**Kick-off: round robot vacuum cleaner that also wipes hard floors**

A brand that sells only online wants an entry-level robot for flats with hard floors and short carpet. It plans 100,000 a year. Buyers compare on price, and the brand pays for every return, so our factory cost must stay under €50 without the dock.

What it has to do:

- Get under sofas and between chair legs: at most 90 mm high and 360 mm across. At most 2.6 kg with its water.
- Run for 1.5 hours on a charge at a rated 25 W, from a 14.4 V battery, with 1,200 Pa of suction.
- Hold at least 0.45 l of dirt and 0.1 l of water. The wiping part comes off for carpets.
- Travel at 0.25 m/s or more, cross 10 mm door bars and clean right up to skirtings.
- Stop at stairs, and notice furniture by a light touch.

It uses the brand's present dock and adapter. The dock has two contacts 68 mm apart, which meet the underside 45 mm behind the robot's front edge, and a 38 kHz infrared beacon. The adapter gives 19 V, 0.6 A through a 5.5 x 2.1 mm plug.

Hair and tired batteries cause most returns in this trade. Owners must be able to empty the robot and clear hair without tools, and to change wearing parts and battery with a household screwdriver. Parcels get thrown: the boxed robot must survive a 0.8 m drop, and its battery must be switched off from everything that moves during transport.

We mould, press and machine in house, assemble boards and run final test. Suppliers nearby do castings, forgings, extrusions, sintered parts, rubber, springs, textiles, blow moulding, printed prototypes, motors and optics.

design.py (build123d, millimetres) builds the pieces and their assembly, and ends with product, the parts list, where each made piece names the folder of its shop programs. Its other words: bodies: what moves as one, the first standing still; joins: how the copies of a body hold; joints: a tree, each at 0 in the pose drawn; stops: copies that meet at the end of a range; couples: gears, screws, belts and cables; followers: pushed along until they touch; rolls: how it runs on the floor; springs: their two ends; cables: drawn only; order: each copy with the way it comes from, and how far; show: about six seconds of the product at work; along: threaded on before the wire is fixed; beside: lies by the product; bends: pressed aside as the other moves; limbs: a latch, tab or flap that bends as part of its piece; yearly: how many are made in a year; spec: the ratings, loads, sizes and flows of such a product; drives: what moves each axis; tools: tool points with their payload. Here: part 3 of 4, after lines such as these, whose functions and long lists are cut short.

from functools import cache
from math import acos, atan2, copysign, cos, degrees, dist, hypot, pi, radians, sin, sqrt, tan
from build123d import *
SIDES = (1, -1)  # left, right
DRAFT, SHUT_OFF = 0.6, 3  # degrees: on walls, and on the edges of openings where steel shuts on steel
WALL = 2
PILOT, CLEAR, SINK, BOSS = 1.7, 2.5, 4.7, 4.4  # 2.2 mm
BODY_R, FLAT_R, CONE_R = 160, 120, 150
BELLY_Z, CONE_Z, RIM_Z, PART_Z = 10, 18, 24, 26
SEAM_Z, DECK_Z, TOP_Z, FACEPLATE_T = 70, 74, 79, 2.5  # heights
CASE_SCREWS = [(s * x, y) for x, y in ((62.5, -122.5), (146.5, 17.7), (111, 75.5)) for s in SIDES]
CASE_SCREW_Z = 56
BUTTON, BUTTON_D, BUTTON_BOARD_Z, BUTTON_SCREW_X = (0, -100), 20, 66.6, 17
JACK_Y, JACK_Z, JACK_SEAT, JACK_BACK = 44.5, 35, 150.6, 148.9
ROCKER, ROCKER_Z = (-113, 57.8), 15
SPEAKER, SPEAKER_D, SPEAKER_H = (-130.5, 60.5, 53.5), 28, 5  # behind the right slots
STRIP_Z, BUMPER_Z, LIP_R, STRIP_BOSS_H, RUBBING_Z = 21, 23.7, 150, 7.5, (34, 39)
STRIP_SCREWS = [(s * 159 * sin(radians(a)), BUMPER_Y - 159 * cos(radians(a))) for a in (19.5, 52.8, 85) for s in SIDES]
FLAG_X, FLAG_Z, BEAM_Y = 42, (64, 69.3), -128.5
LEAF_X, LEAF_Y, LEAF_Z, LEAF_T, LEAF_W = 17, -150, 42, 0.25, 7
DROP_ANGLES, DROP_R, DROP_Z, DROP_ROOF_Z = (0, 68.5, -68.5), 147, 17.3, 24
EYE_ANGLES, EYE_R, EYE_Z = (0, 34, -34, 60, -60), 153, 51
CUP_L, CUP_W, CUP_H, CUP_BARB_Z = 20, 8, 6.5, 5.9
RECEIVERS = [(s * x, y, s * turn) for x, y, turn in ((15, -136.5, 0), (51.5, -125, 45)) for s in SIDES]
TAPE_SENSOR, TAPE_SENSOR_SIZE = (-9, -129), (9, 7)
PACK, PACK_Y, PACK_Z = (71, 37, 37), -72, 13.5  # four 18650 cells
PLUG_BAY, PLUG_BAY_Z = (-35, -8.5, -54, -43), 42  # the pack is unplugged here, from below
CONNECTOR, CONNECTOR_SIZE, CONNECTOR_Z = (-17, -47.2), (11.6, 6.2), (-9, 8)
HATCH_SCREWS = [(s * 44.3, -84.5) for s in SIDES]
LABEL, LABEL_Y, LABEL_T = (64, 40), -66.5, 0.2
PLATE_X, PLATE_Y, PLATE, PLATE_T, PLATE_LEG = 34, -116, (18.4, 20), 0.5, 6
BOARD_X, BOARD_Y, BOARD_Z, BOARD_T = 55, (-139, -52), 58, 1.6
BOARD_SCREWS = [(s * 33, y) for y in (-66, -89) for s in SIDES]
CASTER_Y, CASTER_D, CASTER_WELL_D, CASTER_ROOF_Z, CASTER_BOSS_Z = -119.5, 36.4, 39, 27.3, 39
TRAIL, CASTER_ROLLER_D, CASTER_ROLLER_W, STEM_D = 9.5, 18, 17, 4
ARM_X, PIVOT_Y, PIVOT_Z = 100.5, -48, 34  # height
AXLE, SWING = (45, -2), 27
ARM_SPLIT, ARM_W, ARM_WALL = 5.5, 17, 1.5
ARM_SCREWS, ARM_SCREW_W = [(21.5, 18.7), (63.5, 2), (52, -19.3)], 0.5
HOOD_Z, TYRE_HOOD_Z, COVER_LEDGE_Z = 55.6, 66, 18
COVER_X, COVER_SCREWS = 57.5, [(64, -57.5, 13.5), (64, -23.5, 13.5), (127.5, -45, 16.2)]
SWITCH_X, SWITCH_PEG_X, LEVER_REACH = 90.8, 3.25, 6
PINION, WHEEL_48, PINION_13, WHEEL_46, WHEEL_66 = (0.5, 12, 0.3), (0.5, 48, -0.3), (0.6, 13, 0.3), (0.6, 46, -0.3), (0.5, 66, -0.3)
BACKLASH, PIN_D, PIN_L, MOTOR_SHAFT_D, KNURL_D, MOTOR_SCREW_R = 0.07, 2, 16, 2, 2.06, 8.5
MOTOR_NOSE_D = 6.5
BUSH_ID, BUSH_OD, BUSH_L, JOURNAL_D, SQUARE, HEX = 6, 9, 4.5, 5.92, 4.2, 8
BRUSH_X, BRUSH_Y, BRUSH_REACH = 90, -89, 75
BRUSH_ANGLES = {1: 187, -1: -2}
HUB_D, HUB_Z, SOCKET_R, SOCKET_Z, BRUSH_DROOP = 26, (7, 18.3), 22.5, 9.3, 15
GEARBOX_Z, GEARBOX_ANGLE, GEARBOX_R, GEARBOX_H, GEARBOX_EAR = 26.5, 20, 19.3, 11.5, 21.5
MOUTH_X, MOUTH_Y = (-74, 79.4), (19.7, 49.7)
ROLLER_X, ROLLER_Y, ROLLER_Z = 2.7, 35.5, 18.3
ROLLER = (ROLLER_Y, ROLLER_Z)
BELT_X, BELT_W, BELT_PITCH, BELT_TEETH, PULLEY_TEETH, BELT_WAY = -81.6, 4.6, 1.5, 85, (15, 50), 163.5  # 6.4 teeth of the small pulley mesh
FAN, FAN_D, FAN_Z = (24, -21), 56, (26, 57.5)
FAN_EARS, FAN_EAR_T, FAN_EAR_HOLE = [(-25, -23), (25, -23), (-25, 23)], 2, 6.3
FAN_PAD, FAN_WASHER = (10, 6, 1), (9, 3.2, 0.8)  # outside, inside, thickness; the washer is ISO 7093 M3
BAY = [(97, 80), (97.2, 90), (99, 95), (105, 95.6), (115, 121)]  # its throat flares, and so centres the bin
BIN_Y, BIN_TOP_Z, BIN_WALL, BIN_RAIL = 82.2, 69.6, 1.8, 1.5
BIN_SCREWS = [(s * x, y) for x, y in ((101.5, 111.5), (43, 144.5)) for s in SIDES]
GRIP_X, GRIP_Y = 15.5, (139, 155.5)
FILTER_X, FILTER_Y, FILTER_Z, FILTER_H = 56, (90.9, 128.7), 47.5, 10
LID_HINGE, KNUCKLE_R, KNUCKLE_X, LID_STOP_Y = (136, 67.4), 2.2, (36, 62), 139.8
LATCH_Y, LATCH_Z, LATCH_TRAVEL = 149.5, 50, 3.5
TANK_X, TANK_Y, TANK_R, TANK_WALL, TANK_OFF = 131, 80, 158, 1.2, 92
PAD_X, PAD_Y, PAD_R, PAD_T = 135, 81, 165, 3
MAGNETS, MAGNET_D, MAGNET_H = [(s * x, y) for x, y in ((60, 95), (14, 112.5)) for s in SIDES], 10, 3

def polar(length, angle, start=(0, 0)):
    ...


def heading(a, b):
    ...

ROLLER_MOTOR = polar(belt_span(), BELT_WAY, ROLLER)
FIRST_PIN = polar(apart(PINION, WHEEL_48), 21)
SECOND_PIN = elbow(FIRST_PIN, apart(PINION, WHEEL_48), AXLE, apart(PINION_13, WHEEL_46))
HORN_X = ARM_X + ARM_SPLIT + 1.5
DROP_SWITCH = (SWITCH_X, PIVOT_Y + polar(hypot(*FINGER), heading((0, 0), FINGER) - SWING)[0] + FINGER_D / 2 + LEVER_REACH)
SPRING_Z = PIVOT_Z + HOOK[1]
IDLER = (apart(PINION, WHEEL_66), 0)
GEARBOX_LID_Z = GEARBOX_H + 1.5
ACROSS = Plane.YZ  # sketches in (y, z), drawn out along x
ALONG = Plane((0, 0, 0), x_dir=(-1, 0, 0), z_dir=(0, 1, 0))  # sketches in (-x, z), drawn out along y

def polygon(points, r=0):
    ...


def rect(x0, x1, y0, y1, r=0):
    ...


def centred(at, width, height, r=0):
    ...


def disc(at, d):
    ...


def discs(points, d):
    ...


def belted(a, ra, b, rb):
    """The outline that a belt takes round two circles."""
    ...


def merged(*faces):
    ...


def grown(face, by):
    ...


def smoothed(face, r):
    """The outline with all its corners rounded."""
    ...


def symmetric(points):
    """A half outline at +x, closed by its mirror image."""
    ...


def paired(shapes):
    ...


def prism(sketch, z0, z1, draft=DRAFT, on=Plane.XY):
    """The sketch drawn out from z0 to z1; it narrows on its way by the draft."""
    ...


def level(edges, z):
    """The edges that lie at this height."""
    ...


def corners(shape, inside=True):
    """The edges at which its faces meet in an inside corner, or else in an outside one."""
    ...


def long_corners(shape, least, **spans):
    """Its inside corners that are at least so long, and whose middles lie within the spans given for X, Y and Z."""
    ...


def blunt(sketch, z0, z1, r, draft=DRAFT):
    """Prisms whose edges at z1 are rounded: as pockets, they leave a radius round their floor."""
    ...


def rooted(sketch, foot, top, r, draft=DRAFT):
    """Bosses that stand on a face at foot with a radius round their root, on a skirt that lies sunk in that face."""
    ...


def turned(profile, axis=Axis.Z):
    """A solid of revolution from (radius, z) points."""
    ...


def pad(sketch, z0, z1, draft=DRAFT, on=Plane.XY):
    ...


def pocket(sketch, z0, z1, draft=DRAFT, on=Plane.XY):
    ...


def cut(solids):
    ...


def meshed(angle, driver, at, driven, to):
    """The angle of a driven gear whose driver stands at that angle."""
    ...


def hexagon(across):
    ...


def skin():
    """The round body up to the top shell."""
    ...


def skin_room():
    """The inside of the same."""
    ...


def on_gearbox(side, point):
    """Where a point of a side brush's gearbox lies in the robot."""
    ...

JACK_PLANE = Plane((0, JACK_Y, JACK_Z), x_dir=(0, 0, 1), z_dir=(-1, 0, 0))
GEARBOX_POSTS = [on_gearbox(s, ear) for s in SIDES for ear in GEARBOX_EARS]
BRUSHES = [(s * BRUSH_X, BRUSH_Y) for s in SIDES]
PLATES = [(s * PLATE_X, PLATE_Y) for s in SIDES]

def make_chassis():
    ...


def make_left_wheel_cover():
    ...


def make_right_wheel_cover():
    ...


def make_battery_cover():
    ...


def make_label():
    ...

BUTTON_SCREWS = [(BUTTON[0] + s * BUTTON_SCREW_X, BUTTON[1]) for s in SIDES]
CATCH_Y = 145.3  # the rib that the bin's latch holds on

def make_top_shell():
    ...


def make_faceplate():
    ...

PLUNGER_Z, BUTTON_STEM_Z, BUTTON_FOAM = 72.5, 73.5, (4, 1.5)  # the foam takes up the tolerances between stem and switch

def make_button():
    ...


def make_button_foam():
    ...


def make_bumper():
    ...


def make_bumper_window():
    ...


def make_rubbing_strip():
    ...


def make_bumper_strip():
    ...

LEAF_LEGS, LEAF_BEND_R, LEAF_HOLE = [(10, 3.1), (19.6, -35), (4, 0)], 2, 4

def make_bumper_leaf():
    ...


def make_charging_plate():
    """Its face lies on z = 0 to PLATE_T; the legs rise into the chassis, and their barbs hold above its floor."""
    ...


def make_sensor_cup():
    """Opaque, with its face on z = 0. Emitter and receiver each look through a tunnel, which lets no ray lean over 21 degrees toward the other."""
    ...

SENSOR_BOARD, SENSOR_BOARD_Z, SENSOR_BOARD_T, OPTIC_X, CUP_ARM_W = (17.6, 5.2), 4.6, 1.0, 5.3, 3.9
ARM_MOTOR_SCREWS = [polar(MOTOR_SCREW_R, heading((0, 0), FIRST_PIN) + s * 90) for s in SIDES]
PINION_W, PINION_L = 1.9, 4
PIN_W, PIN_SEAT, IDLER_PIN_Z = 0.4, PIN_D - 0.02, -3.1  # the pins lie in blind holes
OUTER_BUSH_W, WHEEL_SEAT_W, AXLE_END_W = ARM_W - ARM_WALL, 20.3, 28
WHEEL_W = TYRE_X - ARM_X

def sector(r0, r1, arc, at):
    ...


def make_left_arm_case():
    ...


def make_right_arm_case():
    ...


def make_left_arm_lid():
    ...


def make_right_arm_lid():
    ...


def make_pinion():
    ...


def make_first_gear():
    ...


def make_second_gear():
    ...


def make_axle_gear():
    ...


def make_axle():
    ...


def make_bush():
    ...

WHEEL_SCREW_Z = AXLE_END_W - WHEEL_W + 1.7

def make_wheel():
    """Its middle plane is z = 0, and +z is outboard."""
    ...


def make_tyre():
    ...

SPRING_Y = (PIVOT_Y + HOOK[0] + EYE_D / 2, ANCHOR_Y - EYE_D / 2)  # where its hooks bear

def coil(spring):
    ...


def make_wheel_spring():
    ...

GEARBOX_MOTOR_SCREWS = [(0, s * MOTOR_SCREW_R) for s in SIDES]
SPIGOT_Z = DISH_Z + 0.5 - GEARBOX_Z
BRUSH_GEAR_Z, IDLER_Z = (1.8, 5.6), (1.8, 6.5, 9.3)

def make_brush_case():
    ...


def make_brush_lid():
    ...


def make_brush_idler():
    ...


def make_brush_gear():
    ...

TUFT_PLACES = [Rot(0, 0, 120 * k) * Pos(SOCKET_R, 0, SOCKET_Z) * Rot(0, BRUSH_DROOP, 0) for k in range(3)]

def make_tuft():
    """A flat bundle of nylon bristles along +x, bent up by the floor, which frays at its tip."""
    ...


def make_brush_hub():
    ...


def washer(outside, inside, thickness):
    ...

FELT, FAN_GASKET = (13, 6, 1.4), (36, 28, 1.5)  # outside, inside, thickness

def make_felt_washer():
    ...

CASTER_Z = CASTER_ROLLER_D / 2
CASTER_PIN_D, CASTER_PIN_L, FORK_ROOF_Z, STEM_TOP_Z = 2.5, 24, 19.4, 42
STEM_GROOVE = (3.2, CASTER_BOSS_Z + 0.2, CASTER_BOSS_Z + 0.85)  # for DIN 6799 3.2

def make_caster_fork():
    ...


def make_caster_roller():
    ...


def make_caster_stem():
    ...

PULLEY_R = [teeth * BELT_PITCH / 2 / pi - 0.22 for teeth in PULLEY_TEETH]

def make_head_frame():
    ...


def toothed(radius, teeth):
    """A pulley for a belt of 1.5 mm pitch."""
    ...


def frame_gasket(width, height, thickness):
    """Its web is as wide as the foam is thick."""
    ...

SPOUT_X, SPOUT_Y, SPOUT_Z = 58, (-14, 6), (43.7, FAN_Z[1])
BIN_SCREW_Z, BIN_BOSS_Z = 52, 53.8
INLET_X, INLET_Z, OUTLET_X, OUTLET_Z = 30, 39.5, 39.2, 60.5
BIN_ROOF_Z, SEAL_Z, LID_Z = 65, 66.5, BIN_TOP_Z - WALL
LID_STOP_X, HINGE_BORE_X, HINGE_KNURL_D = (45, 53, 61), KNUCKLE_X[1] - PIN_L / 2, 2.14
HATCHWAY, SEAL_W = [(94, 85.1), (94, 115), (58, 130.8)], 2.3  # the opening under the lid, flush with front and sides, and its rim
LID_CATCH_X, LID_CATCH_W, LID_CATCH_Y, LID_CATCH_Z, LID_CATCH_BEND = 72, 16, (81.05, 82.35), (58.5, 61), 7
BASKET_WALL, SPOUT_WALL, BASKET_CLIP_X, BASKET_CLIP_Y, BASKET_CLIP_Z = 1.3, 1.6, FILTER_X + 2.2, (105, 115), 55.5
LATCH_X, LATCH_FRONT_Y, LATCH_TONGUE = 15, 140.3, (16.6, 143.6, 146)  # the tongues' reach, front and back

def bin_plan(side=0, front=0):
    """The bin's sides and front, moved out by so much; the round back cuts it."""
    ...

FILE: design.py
def make_bin_base():
    grip = rect(-GRIP_X, GRIP_X, *GRIP_Y, 2)
    with BuildPart() as base:
        add(skin() & prism(bin_plan(-0.5), PART_Z, BELLY_Z - 1)[0])
        room = skin_room() & prism(bin_plan(-0.5 - BIN_WALL, -BIN_WALL), PART_Z + 0.01, BELLY_Z)[0]
        cut(room - prism(grown(grip, BIN_WALL), BELLY_Z, PART_Z))
        fillet(long_corners(base.part, 1, Y=(BIN_Y, BAY[-1][1] - 10), X=(-110, 110), Z=(BELLY_Z, RIM_Z)), BIN_WALL / 2)
        fillet(long_corners(base.part, 1, Y=(GRIP_Y[0] - 3, GRIP_Y[1] - 5), X=(-20, 20)), BIN_WALL / 2)
        add([tube & skin() for tube in prism(discs(BIN_SCREWS, 8), BIN_BOSS_Z, BELLY_Z, -DRAFT)])
        pocket(grip, BELLY_Z, PART_Z - BIN_WALL)
        pad(discs([(s * (GRIP_X - 3), GRIP_Y[0] + 3) for s in SIDES], 2.4), PART_Z - BIN_WALL, PART_Z - BIN_WALL - 0.6, 0)
        # Seats for the magnets that hold the water tank
        pad(discs(MAGNETS, MAGNET_D + 2.6), BELLY_Z + 1, BELLY_Z + 1 + MAGNET_H, 1)
        pocket(discs(MAGNETS, MAGNET_D + 0.1), BELLY_Z + 1, BELLY_Z + 1 + MAGNET_H, -DRAFT)
        pocket(discs(BIN_SCREWS, 5.8), BELLY_Z, BIN_SCREW_Z)
        pocket(discs(BIN_SCREWS, CLEAR), BIN_SCREW_Z, BIN_BOSS_Z, 0)
    return base.part


def filter_plan(by=0):
    return rect(-FILTER_X - by, FILTER_X + by, FILTER_Y[0] - by, FILTER_Y[1] + by, max(1.5 + by, 1))


def latch_plan(by=0):
    return rect(-LATCH_X - by, LATCH_X + by, LATCH_FRONT_Y - by, 170, 1.5 + by)


def latch_tongues(by=0):
    """They guide the latch over its whole height."""
    x, y0, y1 = LATCH_TONGUE
    return paired([rect(LATCH_X - 0.5, x + by, y0 - by, y1 + by)])


def hatchway(by=0):
    return grown(polygon(symmetric(HATCHWAY)), by)


def shell_bores():
    """Each hinge pin is pushed in through the rear wall, and its knurl bites in the last 8 mm."""
    x = KNUCKLE_X[1]
    tight, wide = prism(disc(LID_HINGE, PIN_SEAT), x, x + 9, 0, ACROSS)[0], prism(disc(LID_HINGE, PIN_D + 0.6), 90, x + 8.5, DRAFT, ACROSS)[0]
    return paired([tight.fuse(wide).solid()])


def shell_openings():
    """The hatchway; the notch in which the spout of the mesh frame lies; the dirt's inlet below; and the ramps that lift the rails onto the step of the bay."""
    x, top = OUTLET_X + SPOUT_WALL + 0.1, BIN_TOP_Z + 1
    ramp = prism(polygon([(BIN_Y - 1, PART_Z), (BIN_Y + 7, PART_Z), (BIN_Y - 1, PART_Z + 3.5)]), 0, 110, 0, ACROSS)[0]
    above = prism(hatchway(), BIN_ROOF_Z - BIN_WALL - 1, top, -SHUT_OFF) + prism(rect(-x, x, BIN_Y - 1, BIN_Y + 4), OUTLET_Z - SPOUT_WALL - 0.2, top, -SHUT_OFF)
    below = prism(rect(-INLET_X, INLET_X, BIN_Y - 2, BIN_Y + 5), PART_Z, INLET_Z, SHUT_OFF) + paired([ramp & prism(rect(BAY[0][0] - 0.3, 101, BIN_Y - 0.8, BIN_Y + 8), PART_Z, INLET_Z, SHUT_OFF)[0]])
    return above, below


def make_bin_shell():
    ceiling, top, (hinge_y, hinge_z), r = BIN_ROOF_Z - BIN_WALL, BIN_TOP_Z + 1, LID_HINGE, BIN_WALL / 2
    with BuildPart() as shell:
        add(skin() & prism(bin_plan(BIN_RAIL), PART_Z, BIN_TOP_Z)[0])
        fillet(corners(shell.part), r)
        # The roof lies below the rear wall, the cheeks of the latch and the buttresses on which the open lid leans; its rim points outward, so that it dams no dirt
        buttress = merged(rect(LID_STOP_X[0], LID_STOP_X[-1], LID_STOP_Y, LID_STOP_Y + BIN_WALL), *(rect(x - 0.7, x + 0.7, LID_STOP_Y, 170) for x in LID_STOP_X))
        deck = blunt(disc((0, 0), 2 * (BODY_R - 2.45)), top, BIN_ROOF_Z, r)[0]
        cheeks = prism([rect(-LATCH_TONGUE[0] - 1.9, LATCH_TONGUE[0] + 1.9, LID_STOP_Y, 170), *paired([buttress])], BIN_ROOF_Z, top)
        cut(deck - cheeks - prism(merged(hatchway(SEAL_W), rect(-100, 100, 70, 90)), BIN_ROOF_Z, SEAL_Z, 0))
        pocket(rect(0.4 - LATCH_X, LATCH_X - 0.4, LID_STOP_Y - 1, LATCH_FRONT_Y + 1), BIN_ROOF_Z, top, -DRAFT)
        knuckle = merged(disc(LID_HINGE, 2 * KNUCKLE_R - 0.1), rect(hinge_y - KNUCKLE_R + 0.05, hinge_y + KNUCKLE_R - 0.05, BIN_ROOF_Z - 1, hinge_z))
        add(paired([prism(knuckle, KNUCKLE_X[1] + 0.3, 90, 0, ACROSS)[0] & prism(disc((0, 0), 2 * BODY_R - 3), 0, top, 0)[0]]))
        inside = (bin_plan(BIN_RAIL - 3, -BIN_WALL - 0.5) & disc((0, 0), 2 * (BODY_R - WALL))).face()
        hoods = rooted(latch_plan(1.95), ceiling, LATCH_Z - BIN_WALL, r) + prism(latch_tongues(1.7), LATCH_Z - BIN_WALL, top, -DRAFT) + rooted(discs(BIN_SCREWS, BOSS + 0.2), ceiling, BIN_BOSS_Z, r)
        cut(blunt(smoothed(inside, 1.4), PART_Z, ceiling, r)[0] - hoods)
        fillet(long_corners(shell.part, 10, Y=(BODY_R - 5, BODY_R), Z=(PART_Z, ceiling - 5)), 0.6)
        cut(shell_bores())
        for openings in shell_openings():
            cut(openings)
        # Nibs for the lid's catches
        (z0, z1), y = LID_CATCH_Z, LID_CATCH_Y[1]
        add(paired(prism(polygon([(y + 1, z0), (y - 0.7, z0), (y - 0.7, z0 + 0.6), (y + 0.3, z1 - 0.2), (y + 1, z1 - 0.2)]), LID_CATCH_X - 4.5, LID_CATCH_X + 4.5, 0, ACROSS)))
        # The latch's pocket with a groove that clears its gate, its guides and its post
        pocket([latch_plan(0.2), rect(-3, 3, LATCH_FRONT_Y - 0.7, LATCH_FRONT_Y + 2, 1)], LATCH_Z, top, -DRAFT)
        pocket(latch_tongues(0.1), BIN_TOP_Z, LATCH_Z)
        pad(disc((0, LATCH_Y), 4.6), LATCH_POST_Z, LATCH_Z, -DRAFT)
        pocket(disc((0, LATCH_Y), PILOT + 0.1), LATCH_POST_Z, LATCH_Z, 0.7)
        pocket(discs(BIN_SCREWS, PILOT + 0.1), BIN_BOSS_Z, ceiling, 0.7)
    return shell.part


def lid_bores():
    return paired(prism(disc(LID_HINGE, PIN_D + 0.12), HINGE_BORE_X, KNUCKLE_X[1], 0, ACROSS))


def make_bin_lid():
    """It spans the dirt room, and carries mesh frame and filter up with it."""
    (y0, y1), (z0, z1), front = LID_CATCH_Y, LID_CATCH_Z, HATCHWAY[0][1] - SEAL_W
    x, clip, (near, far) = BASKET_CLIP_X, BASKET_CLIP_Z - 0.05, BASKET_CLIP_Y
    with BuildPart() as lid:
        pad(hatchway(SEAL_W), LID_Z, BIN_TOP_Z, 0)
        pocket(polygon([(front - 1, BIN_TOP_Z - 1), (front + 2, BIN_TOP_Z), (front - 1, BIN_TOP_Z)]), -100, 100, 0, ACROSS)
        knuckle = merged(disc(LID_HINGE, 2 * KNUCKLE_R), rect(HATCHWAY[2][1], LID_HINGE[0], LID_Z, BIN_TOP_Z))
        add(paired(prism(knuckle, *KNUCKLE_X, 0, ACROSS)))
        cut(lid_bores())
        # Two catches, whose ends flare for the thumbs
        catch = polygon([(front + 3, BIN_TOP_Z), (y0 + 1, BIN_TOP_Z), (y0, LID_Z), (y0, z0 - 2), (y0 - 1.1, z0 - 5.5), (y1 - 1.1, z0 - 5.5), (y1 - 0.1, z0 - 2), (y1, LID_Z), (front + 3, LID_Z)])
        add(paired([prism(catch, 0, 100, 0, ACROSS)[0] & prism(centred((LID_CATCH_X, y0), LID_CATCH_W, 20), BIN_TOP_Z, z0 - 6)[0]]))
        pocket(paired([rect(LID_CATCH_X - 5, LID_CATCH_X + 5, z0 - 0.05, z1)]), y0 - 1, y1 + 0.1, 0, ALONG)
        # Two stirrups snap over the nibs of the mesh frame, and two fins hold the filter in it
        stirrup = polygon([(x, LID_Z), (x + 0.1, clip - 1), (x + 1.2, clip - 3), (x + 1.45, clip - 3), (x + 1.45, LID_Z)])
        add(paired([prism(stirrup, 0, 160, 0, ALONG)[0] & prism(rect(-70, 0, near - 4, far + 4), LID_Z, clip - 4)[0]]))
        pocket(rect(near - 0.2, far + 0.2, clip, SEAL_Z + 0.3), -x - 2, x + 2, 0, ACROSS)
        pad([rect(s * 48 - 0.75, s * 48 + 0.75, FILTER_Y[0] + 2, FILTER_Y[1] - 2) for s in SIDES], LID_Z, FILTER_Z + MESH_H + FILTER_H + 0.1)
    return lid.part


LID_GASKET = 1.5


def lid_gasket_outlines():
    """It lies on the rim of the bin and on that of the mesh frame; the outlet's gasket closes the spout. The outline, and the left of its two holes."""
    (x, y0), (_, y1), (x2, y2) = HATCHWAY
    w, web, (front, back) = SEAL_W, 3.1, FILTER_Y
    basket = x2 - web
    outside = [(basket, back), (basket, front), (OUTLET_X, front), (OUTLET_X, y0 - w), (x + w, y0 - w), (x + w, y1 + 1.5), (x2 + 0.5, y2 + w)]
    x, y0 = x + w - web, y0 - w + web
    return symmetric(outside), [(OUTLET_X + web, y0), (x, y0), (x, y1 - 0.6), (x2, y2 - 1), (x2, front - web), (OUTLET_X + web, front - web)]


def make_lid_gasket():
    outside, hole = lid_gasket_outlines()
    with BuildPart() as gasket:
        pad(polygon(outside, 0.8) - paired([polygon(hole, 0.8)]), 0, LID_GASKET, 0)
    return gasket.part


FILTER_GAP = 2.2  # all round the filter, filled by its gasket
FILTER_GASKET = (2 * (FILTER_X - FILTER_GAP), FILTER_Y[1] - FILTER_Y[0] - 2 * FILTER_GAP, 3)


def make_filter_gasket():
    return frame_gasket(*FILTER_GASKET)


MESH_H, LATCH_POST_Z, LATCH_WEB = 1.6, 62.5, 1.5


def spout_way():
    return prism(rect(-OUTLET_X, OUTLET_X, BIN_Y - 0.6, FILTER_Y[0] + 1), SEAL_Z, OUTLET_Z, SHUT_OFF)[0]


def make_mesh_frame():
    """A basket for the filter, with a coarse sieve as its floor and a spout for the clean air."""
    front, (y0, y1) = BIN_Y + 0.4, BASKET_CLIP_Y
    with BuildPart() as frame:
        pad(filter_plan(BASKET_WALL), SEAL_Z, FILTER_Z)
        pad(rect(-OUTLET_X - SPOUT_WALL, OUTLET_X + SPOUT_WALL, front, FILTER_Y[0]), SEAL_Z, OUTLET_Z - SPOUT_WALL)
        pad(paired([rect(FILTER_X + 0.5, BASKET_CLIP_X - 0.1, y0 - 4, y1 + 4)]), SEAL_Z, BASKET_CLIP_Z)
        pad(paired([rect(FILTER_X + 0.5, BASKET_CLIP_X + 0.7, y0, y1)]), SEAL_Z, BASKET_CLIP_Z)
        pocket(filter_plan(), SEAL_Z, FILTER_Z + MESH_H)
        cut(spout_way())
        with BuildSketch(Plane.XY.offset(FILTER_Z)):
            with Locations((0, sum(FILTER_Y) / 2)):
                with GridLocations(4, 16, 26, 2):
                    Rectangle(2.6, 14.4)
        extrude(amount=MESH_H, mode=Mode.SUBTRACT)
    return frame.part


FLAP, FLAP_OPEN = (2 * INLET_X + 6, 17, 0.5), 60


def make_inlet_flap():
    with BuildPart() as flap:
        with BuildSketch():
            RectangleRounded(*FLAP[:2], 1.5)
        extrude(amount=FLAP[2])
    return flap.part


BIN_LATCH_Z = (LATCH_Z + LATCH_TRAVEL, BIN_TOP_Z - 0.2)


def latch_lands():
    """The blocks of the mould that rise under the tongues."""
    return prism(latch_tongues(0.1), BIN_LATCH_Z[1], BIN_LATCH_Z[0], -SHUT_OFF)

def make_bin_latch():
    (foot, top), web = BIN_LATCH_Z, LATCH_POST_Z - LATCH_WEB
    with BuildPart() as latch:
        # The thumb presses on the step at its back
        pad(latch_plan() & disc((0, 0), 2 * (BODY_R - 0.5)), foot, foot + 6)
        pad(latch_plan(-0.07) & disc((0, 0), 2 * (BODY_R - 4)), foot + 6, top)
        pad(latch_tongues(), top, foot)
        add([land & prism(rect(-LATCH_X - 0.15, LATCH_X + 0.15, LATCH_FRONT_Y, LATCH_Y), top, foot)[0] for land in latch_lands()])
        # The gaskets push the bin back until this tooth bears on its rib; its ramp rises at 30 degrees
        tooth = polygon([(LATCH_FRONT_Y + 0.3, top), (CATCH_Y - 0.03, top), (CATCH_Y - 0.03, SEAM_Z + 1.8), (CATCH_Y - 0.5, SEAM_Z + 1.8)])
        pad(tooth, -8, 8, 0, ACROSS)
        pocket([rect(s * 9.6 - 3.8, s * 9.6 + 3.8, LATCH_FRONT_Y + 1.7, 153.6, 1) for s in SIDES], foot, top - 1.7)
        pocket([rect(-4.4, 4.4, LATCH_FRONT_Y + 1.7, 144.2, 0.5)], foot, top - 1.7)
        pocket(rect(-12.5, 12.5, 155.2, 157.4, 0.5), foot, foot + 4.3)
        pocket(disc((0, LATCH_Y), 8), foot, web)
        pocket(disc((0, LATCH_Y), 7.5), LATCH_POST_Z, top, -DRAFT)
        pocket(disc((0, LATCH_Y), 5.1), web, LATCH_POST_Z, 0)
    return latch.part


LATCH_SPRING = {"wire": 0.55, "outer": 7, "active_coils": 6, "free_length": 16, "fitted_length": LATCH_POST_Z - LATCH_WEB - LATCH_Z, "ends": "closed"}


def make_latch_spring():
    return coil(LATCH_SPRING)



# Fitted, the tank's underside stands 2.2 above the floor, less than the pad is thick, so the robot's tail rests on the pad
TANK_Z, TANK_TOP_Z = 2, BELLY_Z - 0.2
TANK_FLOOR_Z = TANK_Z + TANK_WALL
FILLER, FILLER_D, FILLER_SEAT_Z = (0, 94), 9, TANK_TOP_Z - 1.1
PLUG_TAB, TETHER, STUD_D = (20, 10), 26, 3.4  # the tab's reach and width, and the way to the tether's stud
DRIPS, WICK = [(s * 65, 112) for s in SIDES], (6, 3)
TAPES, TAPE = [(-88, 95), (88, 95), (0, 140)], (36, 16, 1.5)  # hook-and-loop tape, both halves together


def segment(x, y, r, corner):
    face = (disc((0, 0), 2 * r) & rect(-x, x, y, 200)).faces()[0]
    return face.fillet_2d(corner, face.vertices().filter_by(lambda v: abs(v.X) > 100))


def tank_plan(by=0):
    return segment(TANK_X + by, TANK_Y - by, TANK_R + by, 5 + by)


def under_skin(gap):
    """The body's underside, lowered by the gap."""
    return turned([(0, BELLY_Z - gap), (FLAT_R, BELLY_Z - gap), (CONE_R, CONE_Z - gap), (BODY_R + 2, CONE_Z - gap), (BODY_R + 2, 40), (0, 40)])


def make_tank_top():
    seat = TANK_TOP_Z - MAGNET_H
    with BuildPart() as top:
        pad(tank_plan(), TANK_FLOOR_Z, CONE_Z)
        cut(under_skin(BELLY_Z - TANK_TOP_Z))
        roof = under_skin(0.3 + TANK_WALL)
        roof = roof.fillet(10, roof.edges().filter_by(GeomType.CIRCLE).filter_by(lambda edge: FLAT_R - 1 < edge.radius < CONE_R + 1))
        room = (prism(tank_plan(-TANK_WALL - 0.1), TANK_FLOOR_Z, CONE_Z)[0] - roof).solid()
        edges = corners(room, inside=False)
        cut(room.fillet(TANK_WALL / 2, edges - level(edges, TANK_FLOOR_Z)))
        # Pegs in the four holes of the bin take the mop's drag, and four magnets the weight
        pad(discs(BIN_SCREWS, 5.3), CONE_Z - 1.4, CONE_Z + 7)
        pocket(discs(BIN_SCREWS, 2.7), CONE_Z - 2, CONE_Z + 5.6)
        pad(discs(MAGNETS, MAGNET_D + 2.8), TANK_TOP_Z - 1, seat - TANK_WALL, 1)
        pocket(discs(MAGNETS, MAGNET_D + 0.1), seat, TANK_TOP_Z, -DRAFT)
        # The filler, sunk for its plug; a finger reaches under the plug's tab from the hollow, and the tether's stud sits in a blind hole
        (x, y), hollow_z = FILLER, FILLER_SEAT_Z - 2.4
        hollow = lambda by: rect(x + 10 - by, x + PLUG_TAB[0] + 12 + by, y - 8 - by, y + 8 + by, 4 + by)
        pad(plug_plan(1 + TANK_WALL).translate(FILLER), TANK_TOP_Z - 1, FILLER_SEAT_Z - 1.6, 0)
        pad([hollow(TANK_WALL), disc((x - TETHER, y), STUD_D + 2.4)], TANK_TOP_Z - 1, hollow_z - TANK_WALL, 1)
        pocket(plug_plan(1).translate(FILLER), FILLER_SEAT_Z, TANK_TOP_Z, 0)
        pocket([hollow(0), disc((x - TETHER, y), STUD_D - 0.5)], hollow_z, TANK_TOP_Z, -DRAFT)
        pocket(disc(FILLER, FILLER_D), TANK_FLOOR_Z, CONE_Z, 0)
    return top.part


def make_tank_floor():
    (length, width, deep), wick_z = TAPE, TANK_Z + WICK[1]
    with BuildPart() as floor:
        pad(tank_plan(), TANK_Z, TANK_FLOOR_Z, 0)
        pad(tank_plan(-TANK_WALL - 0.25) - tank_plan(-TANK_WALL - 1.35), TANK_FLOOR_Z, TANK_FLOOR_Z + 1.2, 0)
        # Two wicks meter the water into the cloth
        pad(discs(DRIPS, WICK[0] + 2.2), TANK_FLOOR_Z, wick_z + 1, 1)
        pocket(discs(DRIPS, WICK[0] - 0.6), TANK_Z, wick_z, 0)
        pocket([centred(at, 2, 9) for at in DRIPS], TANK_FLOOR_Z, wick_z + 1, 0)
        # The tapes lie sunk, so that the pad bears all over
        pad([centred(at, length + 3.4, width + 3.4, 2) for at in TAPES], TANK_FLOOR_Z, TANK_FLOOR_Z + deep, 1)
        pocket([centred(at, length + 1, width + 1, 0.8) for at in TAPES], TANK_Z, TANK_Z + deep, 1)
    return floor.part


def make_wick():
    with BuildPart() as wick:
        pad(disc((0, 0), WICK[0]), 0, WICK[1], 0)
    return wick.part


def plug_plan(by=0):
    """Flange, pull tab, and tether with its end."""
    reach, width = PLUG_TAB
    return merged(disc((0, 0), FILLER_D + 4 + 2 * by), rect(0, reach + by, -width / 2 - by, width / 2 + by, 3 + by), rect(-TETHER, 0, -1.2 - by, 1.2 + by), disc((-TETHER, 0), STUD_D + 2.6 + 2 * by))


def make_tank_plug():
    """z = 0 is its seat; air follows the water in through the pinhole."""
    r = FILLER_D / 2
    with BuildPart() as plug:
        with BuildSketch(Plane.XZ):
            Polygon((0, -0.3), (r - 1.4, -0.3), (r - 1.3, -3.5), (r - 0.2, -3.5), (r + 0.25, -2), (r + 0.25, 0), (0, 0), align=None)
        revolve(axis=Axis.Z)
        pad(plug_plan(), 0, 1, 0)
        pad(disc((-TETHER, 0), STUD_D), 0, -2.2, 0)
        Hole(0.5)
    return plug.part


HEM, QUILT_PITCH, QUILT_ANGLES, STITCH = 4.5, 38, (-37, 47), (0.9, 0.15)  # the seams' width and depth


def make_mop_pad():
    """Its hem and its diamond quilting are sewn into the face that wipes."""
    plan = lambda by: segment(PAD_X - by, PAD_Y + by, PAD_R - by, 8 - by)
    width, deep = STITCH
    with BuildPart() as cloth:
        pad(plan(0), 0, PAD_T, 0)
        pocket(plan(HEM) - plan(HEM + width), 0, deep, 0)
        for angle in QUILT_ANGLES:
            seams = [centred((0, QUILT_PITCH * k), 400, width).rotate(Axis.Z, angle).translate((7, 131)) for k in range(-3, 4)]
            pocket([face for seam in seams if (inside := seam & plan(HEM + width / 2)) for face in inside.faces()], 0, deep, 0)
    return cloth.part


def make_tape():
    with BuildPart() as tape:
        pad(centred((0, 0), *TAPE[:2], 0.5), 0, TAPE[2] / 2, 0)
    return tape.part


# ---------------------------------------------------------------- circuit boards

# The main board's sockets: name, then x, y, turn and number of pins
SOCKETS = {"battery": (-3, -58.7, 0, 3), "rocker": (-16, -58.7, 0, 2), "jack": (-26, -56.5, 0, 2), "roller": (-34, -56.5, 0, 2), "speaker": (-42, -56.5, 0, 2),
           "fan": (11, -56.5, 0, 4), "button": (23, -56.5, 0, 4), "tape": (-7, -134.5, 0, 3), "nose drop": (0, -134.5, 0, 3), "nose eye": (7, -134.5, 0, 3),
           "left plate": (28, -134.5, 0, 2), "right plate": (-28, -134.5, 0, 2)}
POWER_SOCKETS = ("battery", "rocker")  # they lie flat, and open toward the back edge
SIDE_NAMES = {1: "left", -1: "right"}
for _side, _name in SIDE_NAMES.items():
    for _part, _y, _pins in (("wheel", -63, 6), ("switch", -75.5, 2), ("brush", -84, 2), ("drop", -93.5, 3), ("wall eye", -104, 3), ("eye", -114.5, 3)):
        SOCKETS[f"{_name} {_part}"] = (_side * 50.5, _y, 90, _pins)
OPTICAL_SWITCHES = [(s * FLAG_X, BEAM_Y) for s in SIDES]
BOARD_CORNERS = [(BOARD_X, BOARD_Y[1]), (BOARD_X, -129), (47, -134), (33, BOARD_Y[0])]
BOARD_HOLE = 2.7
BUTTON_BOARD, BUTTON_SOCKET = (42, 26), (0, 9.5)
SENSOR_PITCH = 1.5
SENSOR_LEAD = (0, -1.4)


def make_main_board():
    with BuildPart() as board:
        with BuildSketch():
            add(polygon(symmetric(BOARD_CORNERS)))
            with Locations(*BOARD_SCREWS):
                Circle(BOARD_HOLE / 2, mode=Mode.SUBTRACT)
            # For the pegs of the two Micro-Fit sockets
            with Locations([(SOCKETS[name][0], SOCKETS[name][1] + 2.16) for name in POWER_SOCKETS]):
                Circle(1.5, mode=Mode.SUBTRACT)
        extrude(amount=BOARD_T, dir=(0, 0, 1))
    return board.part


def make_button_board():
    with BuildPart() as board:
        with BuildSketch():
            Rectangle(*BUTTON_BOARD)
            with GridLocations(2 * BUTTON_SCREW_X, 0, 2, 1):
                Circle(BOARD_HOLE / 2, mode=Mode.SUBTRACT)
        extrude(amount=BOARD_T)
    return board.part


def make_sensor_board():
    with BuildPart() as board:
        with BuildSketch():
            Rectangle(*SENSOR_BOARD)
        extrude(amount=SENSOR_BOARD_T)
    return board.part


# ---------------------------------------------------------------- bought parts, to their catalogue sizes


def screw(d, length, head_d, head_h, point):
    """A pan head with a cross recess."""
    tip = [(0.1 * d, -length), (d / 2, point - length)] if point > 1 else [(d / 2 - point, -length), (d / 2, point - length)]
    with BuildPart() as part:
        with BuildSketch(Plane.XZ):
            Polygon((0, -length), *tip, (d / 2, 0), (head_d / 2, 0), (head_d / 2, 0.55 * head_h), (0.32 * head_d, head_h), (0, head_h), align=None)
        revolve(axis=Axis.Z)
        pocket(merged(centred((0, 0), d, 0.25 * d), centred((0, 0), 0.25 * d, d)), 0.4 * head_h, head_h, 0)
    return part.part


def make_short_screw():
    return screw(2.2, 6.5, 4.2, 1.83, 1.76)


def make_long_screw():
    return screw(2.2, 9.5, 4.2, 1.83, 1.76)


def make_big_screw():
    return screw(2.9, 9.5, 5.5, 2.41, 2.32)


def make_brush_motor_screw():
    return screw(2.5, 4, 5, 2.1, 0.3)


def make_wheel_motor_screw():
    return screw(3, 5, 5.6, 2.4, 0.3)


def make_roller_motor_screw():
    return screw(2.5, 5, 5, 2.1, 0.3)


def make_wheel_screw():
    return screw(2.5, 6, 5, 2.1, 0.3)


def dowel(d, length):
    with BuildPart() as pin:
        Cylinder(d / 2, length, align=(Align.CENTER, Align.CENTER, Align.MIN))
        chamfer(pin.edges().filter_by(GeomType.CIRCLE), d / 10)
    return pin.part


def make_gear_pin():
    return dowel(PIN_D, PIN_L)


def make_hinge_pin():
    with BuildPart() as pin:
        add(dowel(PIN_D, PIN_L))
        knurl(PIN_L - 6.5, PIN_L - 0.5, HINGE_KNURL_D)
    return pin.part


def make_caster_pin():
    return dowel(CASTER_PIN_D, CASTER_PIN_L)


def make_magnet():
    with BuildPart() as magnet:
        Cylinder(MAGNET_D / 2, MAGNET_H, align=(Align.CENTER, Align.CENTER, Align.MIN))
        chamfer(magnet.edges().filter_by(GeomType.CIRCLE), 0.2)
    return magnet.part


def make_clip():
    with BuildPart() as clip:
        pad(disc((0, 0), 7) - [disc((0, 0), 3.2), rect(0, 4, -1.35, 1.35)], 0, 0.6, 0)
    return clip.part


def make_latch_washer():
    return washer(7, 3.2, 0.5)


def make_fan_washer():
    return washer(*FAN_WASHER)


def armature(d, length):
    """Across, and from and to along the shaft."""
    return d - 8, 3 - length, -5


def motor_can(d, length, nose_d, nose_l, shaft_d, screw_r, thread=2.5):
    """The face lies on z = 0, with two tapped holes on y; the shaft leaves toward +z."""
    bore, (wide, z0, z1) = shaft_d / 2 + 0.05, armature(d, length)
    room = [(bore, z1 + 0.2), (wide / 2 + 0.4, z1 + 0.2), (wide / 2 + 0.4, z0 - 0.2), (bore, z0 - 0.2)]
    add(turned([(bore, -length), (d / 2 - 0.6, -length), (d / 2, 0.6 - length), (d / 2, -0.6), (d / 2 - 0.6, 0), (nose_d / 2, 0), (nose_d / 2, nose_l), (bore, nose_l), *room]))
    pocket(discs([(0, s * screw_r) for s in SIDES], thread), 0, -MOTOR_THREAD, 0)


def motor_rotor(d, length, shaft_d, tail, nose):
    wide, z0, z1 = armature(d, length)
    pad(disc((0, 0), shaft_d), -length - tail, nose, 0)
    pad(disc((0, 0), wide), z0, z1, 0)


def knurl(z0, z1, d=KNURL_D):
    """Straight ridges, rolled up on a shaft of 2 mm."""
    grooves = [polygon([(0.93, 0), (1.2, -0.36), (1.2, 0.36)]).rotate(Axis.Z, 30 * k) for k in range(12)]
    pad(disc((0, 0), d), z0, z1, 0)
    for groove in grooves:
        pocket(groove, z0, z1, 0)


def motor_threads(screw_r, d=2.5, pitch=0.45):
    return [{"male": False, "d": d, "pitch": pitch, "from": [0, s * screw_r, 0], "to": [0, s * screw_r, -MOTOR_THREAD]} for s in SIDES]


WHEEL_MOTOR_D, BRUSH_MOTOR_D, ROLLER_MOTOR_D = 24.4, 32, 27.7
WHEEL_MOTOR_L, BRUSH_MOTOR_L, ROLLER_MOTOR_L, ROLLER_SHAFT_D, MOTOR_THREAD = 30.8, 19.5, 47, 2.3, 4.2


def make_wheel_motor():
    tail = -WHEEL_MOTOR_L
    with BuildPart() as motor:
        motor_can(WHEEL_MOTOR_D, WHEEL_MOTOR_L, MOTOR_NOSE_D, 1.5, MOTOR_SHAFT_D, MOTOR_SCREW_R, 3)
        # The Hall board and its socket
        pad(disc((0, 0), 22) - disc((0, 0), 4), tail - 1.4, tail, 0)
        pad(rect(6.2, 9.6, -4.5, 4.5), tail - 5, tail - 1.4, 0)
    return motor.part


def make_wheel_rotor():
    with BuildPart() as rotor:
        motor_rotor(WHEEL_MOTOR_D, WHEEL_MOTOR_L, MOTOR_SHAFT_D, 5, PINION_W + PINION_L)
        knurl(PINION_W, PINION_W + PINION_L)
        pad(disc((0, 0), 10), -WHEEL_MOTOR_L - 4.6, -WHEEL_MOTOR_L - 1.6, 0)
    return rotor.part


def make_brush_motor():
    with BuildPart() as motor:
        motor_can(BRUSH_MOTOR_D, BRUSH_MOTOR_L, MOTOR_NOSE_D, 1.6, MOTOR_SHAFT_D, MOTOR_SCREW_R)
        pad([centred((9, s * 3), 2, 0.5) for s in SIDES], -BRUSH_MOTOR_L - 2.5, -BRUSH_MOTOR_L, 0)
    return motor.part


def make_brush_rotor():
    with BuildPart() as rotor:
        motor_rotor(BRUSH_MOTOR_D, BRUSH_MOTOR_L, MOTOR_SHAFT_D, 0, 6.4)
        knurl(6.4 - PINION_L, 6.4)
    return rotor.part


def make_roller_motor():
    with BuildPart() as motor:
        motor_can(ROLLER_MOTOR_D, ROLLER_MOTOR_L, 10, 2, ROLLER_SHAFT_D, 8)
        pad([centred((0, s * 10), 2.8, 0.5) for s in SIDES], -ROLLER_MOTOR_L - 4, -ROLLER_MOTOR_L, 0)
    return motor.part


def make_roller_rotor():
    with BuildPart() as rotor:
        motor_rotor(ROLLER_MOTOR_D, ROLLER_MOTOR_L, ROLLER_SHAFT_D, 0, 8)
    return rotor.part


def make_motor_pulley():
    with BuildPart() as pulley:
        pad(toothed(PULLEY_R[0], PULLEY_TEETH[0]), 2.8, 7.8, 0)
        for z in (2.3, 7.8):
            pad(disc((0, 0), 9.5), z, z + 0.5, 0)
        Hole(ROLLER_SHAFT_D / 2 - 0.01)
    return pulley.part


def make_belt():
    """Its teeth are."""
    with BuildPart() as belt:
        pad(belted(ROLLER_MOTOR, PULLEY_R[0] + 0.55, ROLLER, PULLEY_R[1] + 0.55) - belted(ROLLER_MOTOR, PULLEY_R[0], ROLLER, PULLEY_R[1]), BELT_X, BELT_X + BELT_W, 0)
    return belt.part


IMPELLER_Z = (44.5, 55)


def make_blower():
    (z0, z1), spout = FAN_Z, (SPOUT_Y[0] - FAN[1], SPOUT_Y[1] - FAN[1])
    with BuildPart() as blower:
        pad(disc((0, 0), FAN_D), SPOUT_Z[0] - 2, z1, 0)
        pad(disc((0, 0), 34), z0, SPOUT_Z[0] - 2, 0)
        pad([belted((0, 0), 8, at, 4.5) for at in FAN_EARS], z0, z0 + FAN_EAR_T, 0)
        add(blunt(rect(0, SPOUT_X + 2 - FAN[0], *spout), *SPOUT_Z[::-1], 1, 0))
        pocket(disc((0, 0), FAN_D - 3), SPOUT_Z[0] + 0.3, z1 - 1.5, 0)
        pocket(rect(0, SPOUT_X, spout[0] + 1.2, spout[1] - 1.2), SPOUT_Z[0] + 1.2, z1 - 1.5, 0)
        pocket(disc((0, 0), FAN_GASKET[1] - 2), z1 - 2, z1, 0)
        pocket(disc((0, 0), 3.1), z0 + 4, z1, 0)
        pocket(discs(FAN_EARS, FAN_EAR_HOLE), z0, z0 + FAN_EAR_T, 0)
    return blower.part


def make_impeller():
    z0, z1 = IMPELLER_Z
    with BuildPart() as impeller:
        pad(disc((0, 0), 3), FAN_Z[0] + 4.1, z0 + 4, 0)
        pad(disc((0, 0), 47), z0, z0 + 1.2, 0)
        pad([sector(15, 16, (25, 92), (9, -3)).rotate(Axis.Z, 40 * k) & disc((0, 0), 47) for k in range(9)], z0 + 1.2, z1 - 1, 0)
        pad(disc((0, 0), 47) - disc((0, 0), 25), z1 - 1, z1, 0)
    return impeller.part


def make_pack():
    with BuildPart() as pack:
        extrude(ACROSS * centred((0, PACK[2] / 2), *PACK[1:], 9.2), amount=PACK[0] / 2, both=True)
    return pack.part


def make_battery_socket():
    """It snaps into a panel from above; the panel's underside is z = 0."""
    (width, depth), (z0, z1) = CONNECTOR_SIZE, CONNECTOR_Z
    x = width / 2
    with BuildPart() as socket:
        pad(centred((0, 0), width, depth), z0, z1, 0)
        pad(centred((0, 0), width + 3.4, depth), WALL, WALL + 1.2, 0)
        pad(paired([polygon([(x - 0.1, -0.05), (x + 0.6, -0.05), (x - 0.1, -4)])]), -1.5, 1.5, 0, ALONG)
        pocket(centred((0, 0), 9.8, 4.5), z0, z0 + 7, 0)
    return socket.part


def make_battery_plug():
    z = CONNECTOR_Z[0]
    with BuildPart() as plug:
        pad(centred((0, 0), 9.65, 4.35), z, z + 7, 0)
        pad(centred((0, 0), 9.85, 5.3), z - 7, z, 0)
    return plug.part


def make_receiver():
    """It hangs from z = 0 by its three legs, and looks along -y."""
    with BuildPart() as receiver:
        pad(rect(-2.5, 2.5, -1.6, 1.2), -7.9, -1, 0)
        # The legs, at a pitch of 2.54, with their solder
        with Locations([(k * 2.54, 0, -0.6) for k in (-1, 0, 1)]):
            Cone(0.3, 0.9, 1.2)
        with Locations((0, -1.6, -5.3)):
            Sphere(2)
    return receiver.part


def make_rocker():
    with BuildPart() as rocker:
        pad(centred((0, 0), 19, 12.7), -11, 0, 0)
        pad(centred((0, 0), 21, 15, 1), 0, 2, 0)
        pad([centred((s * 3.5, 0), 0.8, 4.8) for s in SIDES], -17.1, -11, 0)
        extrude(Plane.XZ * polygon([(-8.3, 2), (8.3, 2), (8.3, 5.1), (0, 3.2), (-8.3, 3)]), amount=5, both=True)
    return rocker.part


def make_jack():
    with BuildPart() as jack:
        add(turned([(0, -13), (3.25, -13), (3.25, -8), (4, -8), (4, 0), (5, 0), (5, 2), (2.85, 2), (2.85, -7), (1, -7), (1, 0), (0, 0)]))
    return jack.part


def make_jack_nut():
    with BuildPart() as nut:
        pad(hexagon(13) - disc((0, 0), 8), 0, 4, 0)
    return nut.part


def make_speaker():
    r = SPEAKER_D / 2
    with BuildPart() as speaker:
        add(turned([(0, 0), (r, 0), (r, SPEAKER_H), (r - 1.5, SPEAKER_H), (5, 3), (0, 4)]))
    return speaker.part


def make_drop_switch():
    with BuildPart() as switch:
        pad(rect(-6.4, 6.4, -1.5, 5) - discs([(s * SWITCH_PEG_X, 0) for s in SIDES], 2), -2.9, 2.9, 0)
        pad([rect(x - 0.45, x + 0.45, -4.8, -1.5) for x in (-5, 0, 5)], -0.3, 0.3, 0)
    return switch.part


LEVER_HINGE, LEVER_SWING = (-5.45, 5.3), 12


def make_switch_lever():
    """It stands free while the wheel carries; the arm's finger presses it over the last 6 of the wheel's 20 mm of drop."""
    x, y = LEVER_HINGE
    pressed = merged(disc(LEVER_HINGE, 0.56), rect(x - 0.15, x + 0.15, y, LEVER_REACH), rect(x - 0.15, 13, LEVER_REACH - 0.3, LEVER_REACH))
    with BuildPart() as lever:
        pad(pressed.rotate(Axis((x, y, 0), (0, 0, 1)), LEVER_SWING), -2, 2, 0)
    return lever.part


def make_optical_switch():
    with BuildPart() as switch:
        pad(centred((0, 0), 12.8, 6.3), 0, 10, 0)
        pocket(centred((0, 0), 5, 8), 2.5, 10, 0)
    return switch.part


TACT_H = 3.4


def make_tact_switch():
    with BuildPart() as switch:
        pad(centred((0, 0), 6, 6), 0, TACT_H, 0)
        pocket(disc((0, 0), 3.6), TACT_H, TACT_H - 1.5, 0)
    return switch.part


def make_tact_plunger():
    with BuildPart() as plunger:
        pad(disc((0, 0), 3.5), TACT_H - 1.2, PLUNGER_Z - BUTTON_BOARD_Z - BOARD_T, 0)
    return plunger.part


def make_tape_sensor():
    with BuildPart() as sensor:
        pad(centred((0, 0), *TAPE_SENSOR_SIZE, 1), 0, 3.5, 0)
    return sensor.part


def make_filter():
    with BuildPart() as hepa:
        pad(filter_plan(-FILTER_GAP) - filter_plan(-FILTER_GAP - 1.6), 0, FILTER_H, 0)
        tips = [(4.08 * (k - 13), 0.5 + (FILTER_H - 1.6) * (k % 2)) for k in range(27)]
        extrude(Plane.XZ.offset(-FILTER_Y[0] - 3) * polygon(tips + [(x, z + 0.9) for x, z in tips[::-1]]), amount=FILTER_Y[1] - FILTER_Y[0] - 6, dir=(0, 1, 0))
        # Two pull tabs
        pad(paired([centred((FILTER_X - FILTER_GAP - 1.1, sum(FILTER_Y) / 2), 1, 14)]), FILTER_H, FILTER_H + 8, 0)
    return hepa.part


# ---------------------------------------------------------------- places

OVER = Rot(180, 0, 0)


def placed(origin, x_dir, z_dir):
    return Location(Plane(origin, x_dir=x_dir, z_dir=z_dir))


def across(x, at, way=1, angle=0):
    """On an axis across the robot through (y, z), with the piece's z toward that side."""
    return placed((x, *at), (0, *polar(1, angle)), (way, 0, 0))


def on_arm(side, at=(0, 0), w=0, angle=0, way=1):
    return across(side * (ARM_X + w), (PIVOT_Y + at[0], PIVOT_Z + at[1]), side * way, angle)


def gearbox_way(side):
    return heading(on_gearbox(side, (0, 0)), on_gearbox(side, IDLER))


def in_gearbox(side, at=(0, 0), z=0, angle=0):
    return Pos(*on_gearbox(side, at), GEARBOX_Z + z) * Rot(0, 0, gearbox_way(side) + angle)


def brush_place(side):
    return Pos(side * BRUSH_X, BRUSH_Y) * Rot(0, 0, BRUSH_ANGLES[side])


def brush_gear_angles(side):
    """Of the output gear, the idler and the pinion, in the gearbox."""
    output = BRUSH_ANGLES[side] - gearbox_way(side)
    idler = meshed(output, WHEEL_66, (0, 0), PINION, IDLER)
    return output, idler, meshed(idler, WHEEL_66, IDLER, PINION, (0, 0))


def switch_place(side):
    return placed((side * DROP_SWITCH[0], DROP_SWITCH[1], HOOD_Z + WALL + 2.9), (side, 0, 0), (0, 0, -side))


def spot(place, *point):
    return tuple((place * Pos(*point)).position)


def at_nose(angle):
    return Rot(0, 0, angle)


SECOND_ANGLE = meshed(0, WHEEL_46, AXLE, PINION_13, SECOND_PIN)
FIRST_ANGLE = meshed(SECOND_ANGLE, WHEEL_48, SECOND_PIN, PINION, FIRST_PIN)
PINION_ANGLE = meshed(FIRST_ANGLE, WHEEL_48, FIRST_PIN, PINION, (0, 0))
CUP_PLACES = [at_nose(a) * Pos(0, -DROP_R, DROP_ROOF_Z - CUP_H) for a in DROP_ANGLES] + [at_nose(a) * Pos(0, -EYE_R, EYE_Z + CUP_W / 2) * Rot(-90, 0, 0) for a in EYE_ANGLES]
ROLLER_PLACE = Pos(ROLLER_X, *ROLLER) * Rot(0, 180, 0)
ROLLER_MOTOR_PLACE = across(MOUTH_X[0], ROLLER_MOTOR, -1, heading(ROLLER_MOTOR, ROLLER))
FLAP_PLACE = Pos(0, BIN_Y + BIN_WALL + 0.5, PART_Z) * Rot(90 - DRAFT, 0, 0) * Pos(0, FLAP[1] / 2 + 0.2, -FLAP[2])
TANK_PLACE = Rot(0, 0, 90) * Pos(25, TANK_OFF, PAD_T - TANK_Z)
BOARD_TOP = BOARD_Z + BOARD_T

if __name__ == "__main__":
    short, long, big, bush, pin, pinion = make_short_screw(), make_long_screw(), make_big_screw(), make_bush(), make_gear_pin(), make_pinion()
    each = lambda piece, places: [place * piece for place in places]
    assembly = Compound(children=[
        Location() * make_chassis(),  # Chassis-1
        Location() * make_top_shell(),  # Top shell-1
        Pos(0, 0, TOP_Z - FACEPLATE_T) * make_faceplate(),  # Faceplate-1
        *each(big, [Pos(*at, CASE_SCREW_Z) * OVER for at in CASE_SCREWS]),  # Case screw
        Pos(*BUTTON) * make_button(),  # Button-1
        Pos(*BUTTON, BUTTON_STEM_Z - BUTTON_FOAM[1]) * make_button_foam(),  # Button foam-1
        Pos(*BUTTON, BUTTON_BOARD_Z) * make_button_board(),  # Button board-1
        Pos(*BUTTON, BUTTON_BOARD_Z + BOARD_T) * make_tact_switch(),  # Tact switch-1
        Pos(*BUTTON, BUTTON_BOARD_Z + BOARD_T) * make_tact_plunger(),  # Tact plunger-1
        *each(short, [Pos(*at, BUTTON_BOARD_Z) * OVER for at in BUTTON_SCREWS]),  # Button screw
        Location() * make_bumper(),  # Bumper-1
        Location() * make_bumper_window(),  # Bumper window-1
        Location() * make_rubbing_strip(),  # Rubbing strip-1
        Location() * make_bumper_strip(),  # Bumper strip-1
        *each(short, [Pos(*at, STRIP_Z + 1.5) * OVER for at in STRIP_SCREWS]),  # Strip screw
        *each(make_bumper_leaf(), [placed((s * (LEAF_X - LEAF_HOLE), LEAF_Y, LEAF_Z), (s, 0, 0), (0, -1, 0)) for s in SIDES]),  # Bumper leaf
        *each(short, [placed((s * LEAF_X, LEAF_Y - LEAF_T, LEAF_Z), (1, 0, 0), (0, -1, 0)) for s in SIDES]),  # Leaf screw
        Pos(0, PACK_Y, PACK_Z) * make_pack(),  # Battery-1
        Pos(*CONNECTOR, PLUG_BAY_Z) * make_battery_socket(),  # Battery socket-1
        Pos(*CONNECTOR, PLUG_BAY_Z) * make_battery_plug(),  # Battery plug-1
        Location() * make_battery_cover(),  # Battery cover-1
        Pos(0, LABEL_Y, BELLY_Z) * make_label(),  # Label-1
        *each(short, [Pos(*at, BELLY_Z + WALL) * OVER for at in HATCH_SCREWS]),  # Battery screw
        *each(make_charging_plate(), [Pos(*at, BELLY_Z - PLATE_T) for at in PLATES]),  # Charging plate
        Pos(*ROCKER, ROCKER_Z) * Rot(0, 0, 90) * OVER * make_rocker(),  # Rocker switch-1
        Location(JACK_PLANE.offset(JACK_SEAT)) * make_jack(),  # Charging socket-1
        Location(JACK_PLANE.offset(JACK_BACK - 4.18)) * make_jack_nut(),  # Socket nut-1
        Pos(SPEAKER) * Rot(0, DRAFT - 90, 0) * make_speaker(),  # Speaker-1
        Pos(*TAPE_SENSOR, CASTER_ROOF_Z + WALL) * make_tape_sensor(),  # Tape sensor-1
        *each(make_sensor_cup(), CUP_PLACES),  # Sensor cup
        *each(make_sensor_board(), [place * Pos(0, 0, SENSOR_BOARD_Z + SENSOR_BOARD_T) * OVER for place in CUP_PLACES]),  # Sensor board
        Pos(0, 0, BOARD_Z) * make_main_board(),  # Main board-1
        *each(make_optical_switch(), [Pos(*at, BOARD_TOP) for at in OPTICAL_SWITCHES]),  # Bumper switch
        *each(make_receiver(), [Pos(x, y, BOARD_Z) * Rot(0, 0, turn) for x, y, turn in RECEIVERS]),  # Dock receiver
        *each(short, [Pos(*at, BOARD_TOP) for at in BOARD_SCREWS]),  # Board screw
        Pos(0, CASTER_Y) * make_caster_fork(),  # Caster fork-1
        Pos(0, CASTER_Y) * make_caster_stem(),  # Caster stem-1
        Pos(0, CASTER_Y, STEM_GROOVE[1]) * make_clip(),  # Caster clip-1
        across(-CASTER_PIN_L / 2, (CASTER_Y + TRAIL, CASTER_Z)) * make_caster_pin(),  # Caster pin-1
        across(0, (CASTER_Y + TRAIL, CASTER_Z)) * make_caster_roller(),  # Caster roller-1
        Location() * make_left_wheel_cover(),  # Left wheel cover-1
        Location() * make_right_wheel_cover(),  # Right wheel cover-1
        *each(long, [Pos(s * x, y, z) * OVER for s in SIDES for x, y, z in COVER_SCREWS[:2]]),  # Cover screw
        *each(short, [Pos(s * x, y, z) * OVER for s in SIDES for x, y, z in COVER_SCREWS[2:]]),  # Outer cover screw
        on_arm(1) * make_left_arm_case(),  # Left arm case-1
        on_arm(1) * make_left_arm_lid(),  # Left arm lid-1
        on_arm(-1, way=-1) * make_right_arm_case(),  # Right arm case-1
        on_arm(-1, way=-1) * make_right_arm_lid(),  # Right arm lid-1
        *each(long, [on_arm(s, at, ARM_SCREW_W, way=-1) for s in SIDES for at in ARM_SCREWS]),  # Arm screw
        *each(make_wheel_motor(), [on_arm(s, angle=heading((0, 0), FIRST_PIN)) for s in SIDES]),  # Wheel motor
        *each(make_wheel_rotor(), [on_arm(s) for s in SIDES]),  # Wheel rotor
        *each(make_wheel_motor_screw(), [on_arm(s, at, ARM_WALL) for s in SIDES for at in ARM_MOTOR_SCREWS]),  # Wheel motor screw
        *each(pinion, [on_arm(s, w=PINION_W, angle=PINION_ANGLE) for s in SIDES]),  # Pinion
        *each(pin, [on_arm(s, at, PIN_W) for s in SIDES for at in (FIRST_PIN, SECOND_PIN)]),  # Gear pin
        *each(make_first_gear(), [on_arm(s, FIRST_PIN, angle=FIRST_ANGLE) for s in SIDES]),  # First gear
        *each(make_second_gear(), [on_arm(s, SECOND_PIN, angle=SECOND_ANGLE) for s in SIDES]),  # Second gear
        *each(make_axle_gear(), [on_arm(s, AXLE) for s in SIDES]),  # Axle gear
        *each(make_axle(), [on_arm(s, AXLE) for s in SIDES]),  # Axle
        *each(bush, [on_arm(s, AXLE, w) for s in SIDES for w in (ARM_SPLIT - BUSH_L, OUTER_BUSH_W)]),  # Bush
        *each(make_wheel(), [on_arm(s, AXLE, WHEEL_W) for s in SIDES]),  # Wheel
        *each(make_tyre(), [on_arm(s, AXLE, WHEEL_W) for s in SIDES]),  # Tyre
        *each(make_wheel_screw(), [on_arm(s, AXLE, WHEEL_W + WHEEL_SCREW_Z) for s in SIDES]),  # Wheel screw
        *each(make_wheel_spring(), [placed((s * HORN_X, SPRING_Y[0], SPRING_Z), (1, 0, 0), (0, 1, 0)) for s in SIDES]),  # Wheel spring
        *each(make_drop_switch(), [switch_place(s) for s in SIDES]),  # Wheel switch
        *each(make_switch_lever(), [switch_place(s) for s in SIDES]),  # Switch lever
        *each(make_brush_case(), [in_gearbox(s) for s in SIDES]),  # Brush case
        *each(make_brush_lid(), [in_gearbox(s) for s in SIDES]),  # Brush lid

        *each(long, [Pos(*at, GEARBOX_Z + GEARBOX_LID_Z) for at in GEARBOX_POSTS]),  # Gearbox screw
        *each(make_brush_motor(), [in_gearbox(s, z=GEARBOX_LID_Z) * OVER for s in SIDES]),  # Brush motor
        *each(make_brush_rotor(), [in_gearbox(s, z=GEARBOX_LID_Z) * OVER for s in SIDES]),  # Brush rotor
        *each(make_brush_motor_screw(), [in_gearbox(s, at, GEARBOX_H) * OVER for s in SIDES for at in GEARBOX_MOTOR_SCREWS]),  # Brush motor screw
        *each(pinion, [in_gearbox(s, z=IDLER_Z[1] + 0.1, angle=brush_gear_angles(s)[2]) for s in SIDES]),  # Pinion
        *each(pin, [in_gearbox(s, IDLER, IDLER_PIN_Z) for s in SIDES]),  # Gear pin
        *each(make_brush_idler(), [in_gearbox(s, IDLER, angle=brush_gear_angles(s)[1]) for s in SIDES]),  # Brush idler
        *each(make_brush_gear(), [in_gearbox(s, angle=brush_gear_angles(s)[0]) for s in SIDES]),  # Brush gear
        *each(bush, [in_gearbox(s, z=SPIGOT_Z + 2) for s in SIDES]),  # Bush
        *each(make_felt_washer(), [Pos(*at, HUB_Z[1]) for at in BRUSHES]),  # Felt washer
        *each(make_brush_hub(), [brush_place(s) for s in SIDES]),  # Brush hub
        *each(make_tuft(), [brush_place(s) * place for s in SIDES for place in TUFT_PLACES]),  # Tuft
        Location() * make_head_frame(),  # Head frame-1
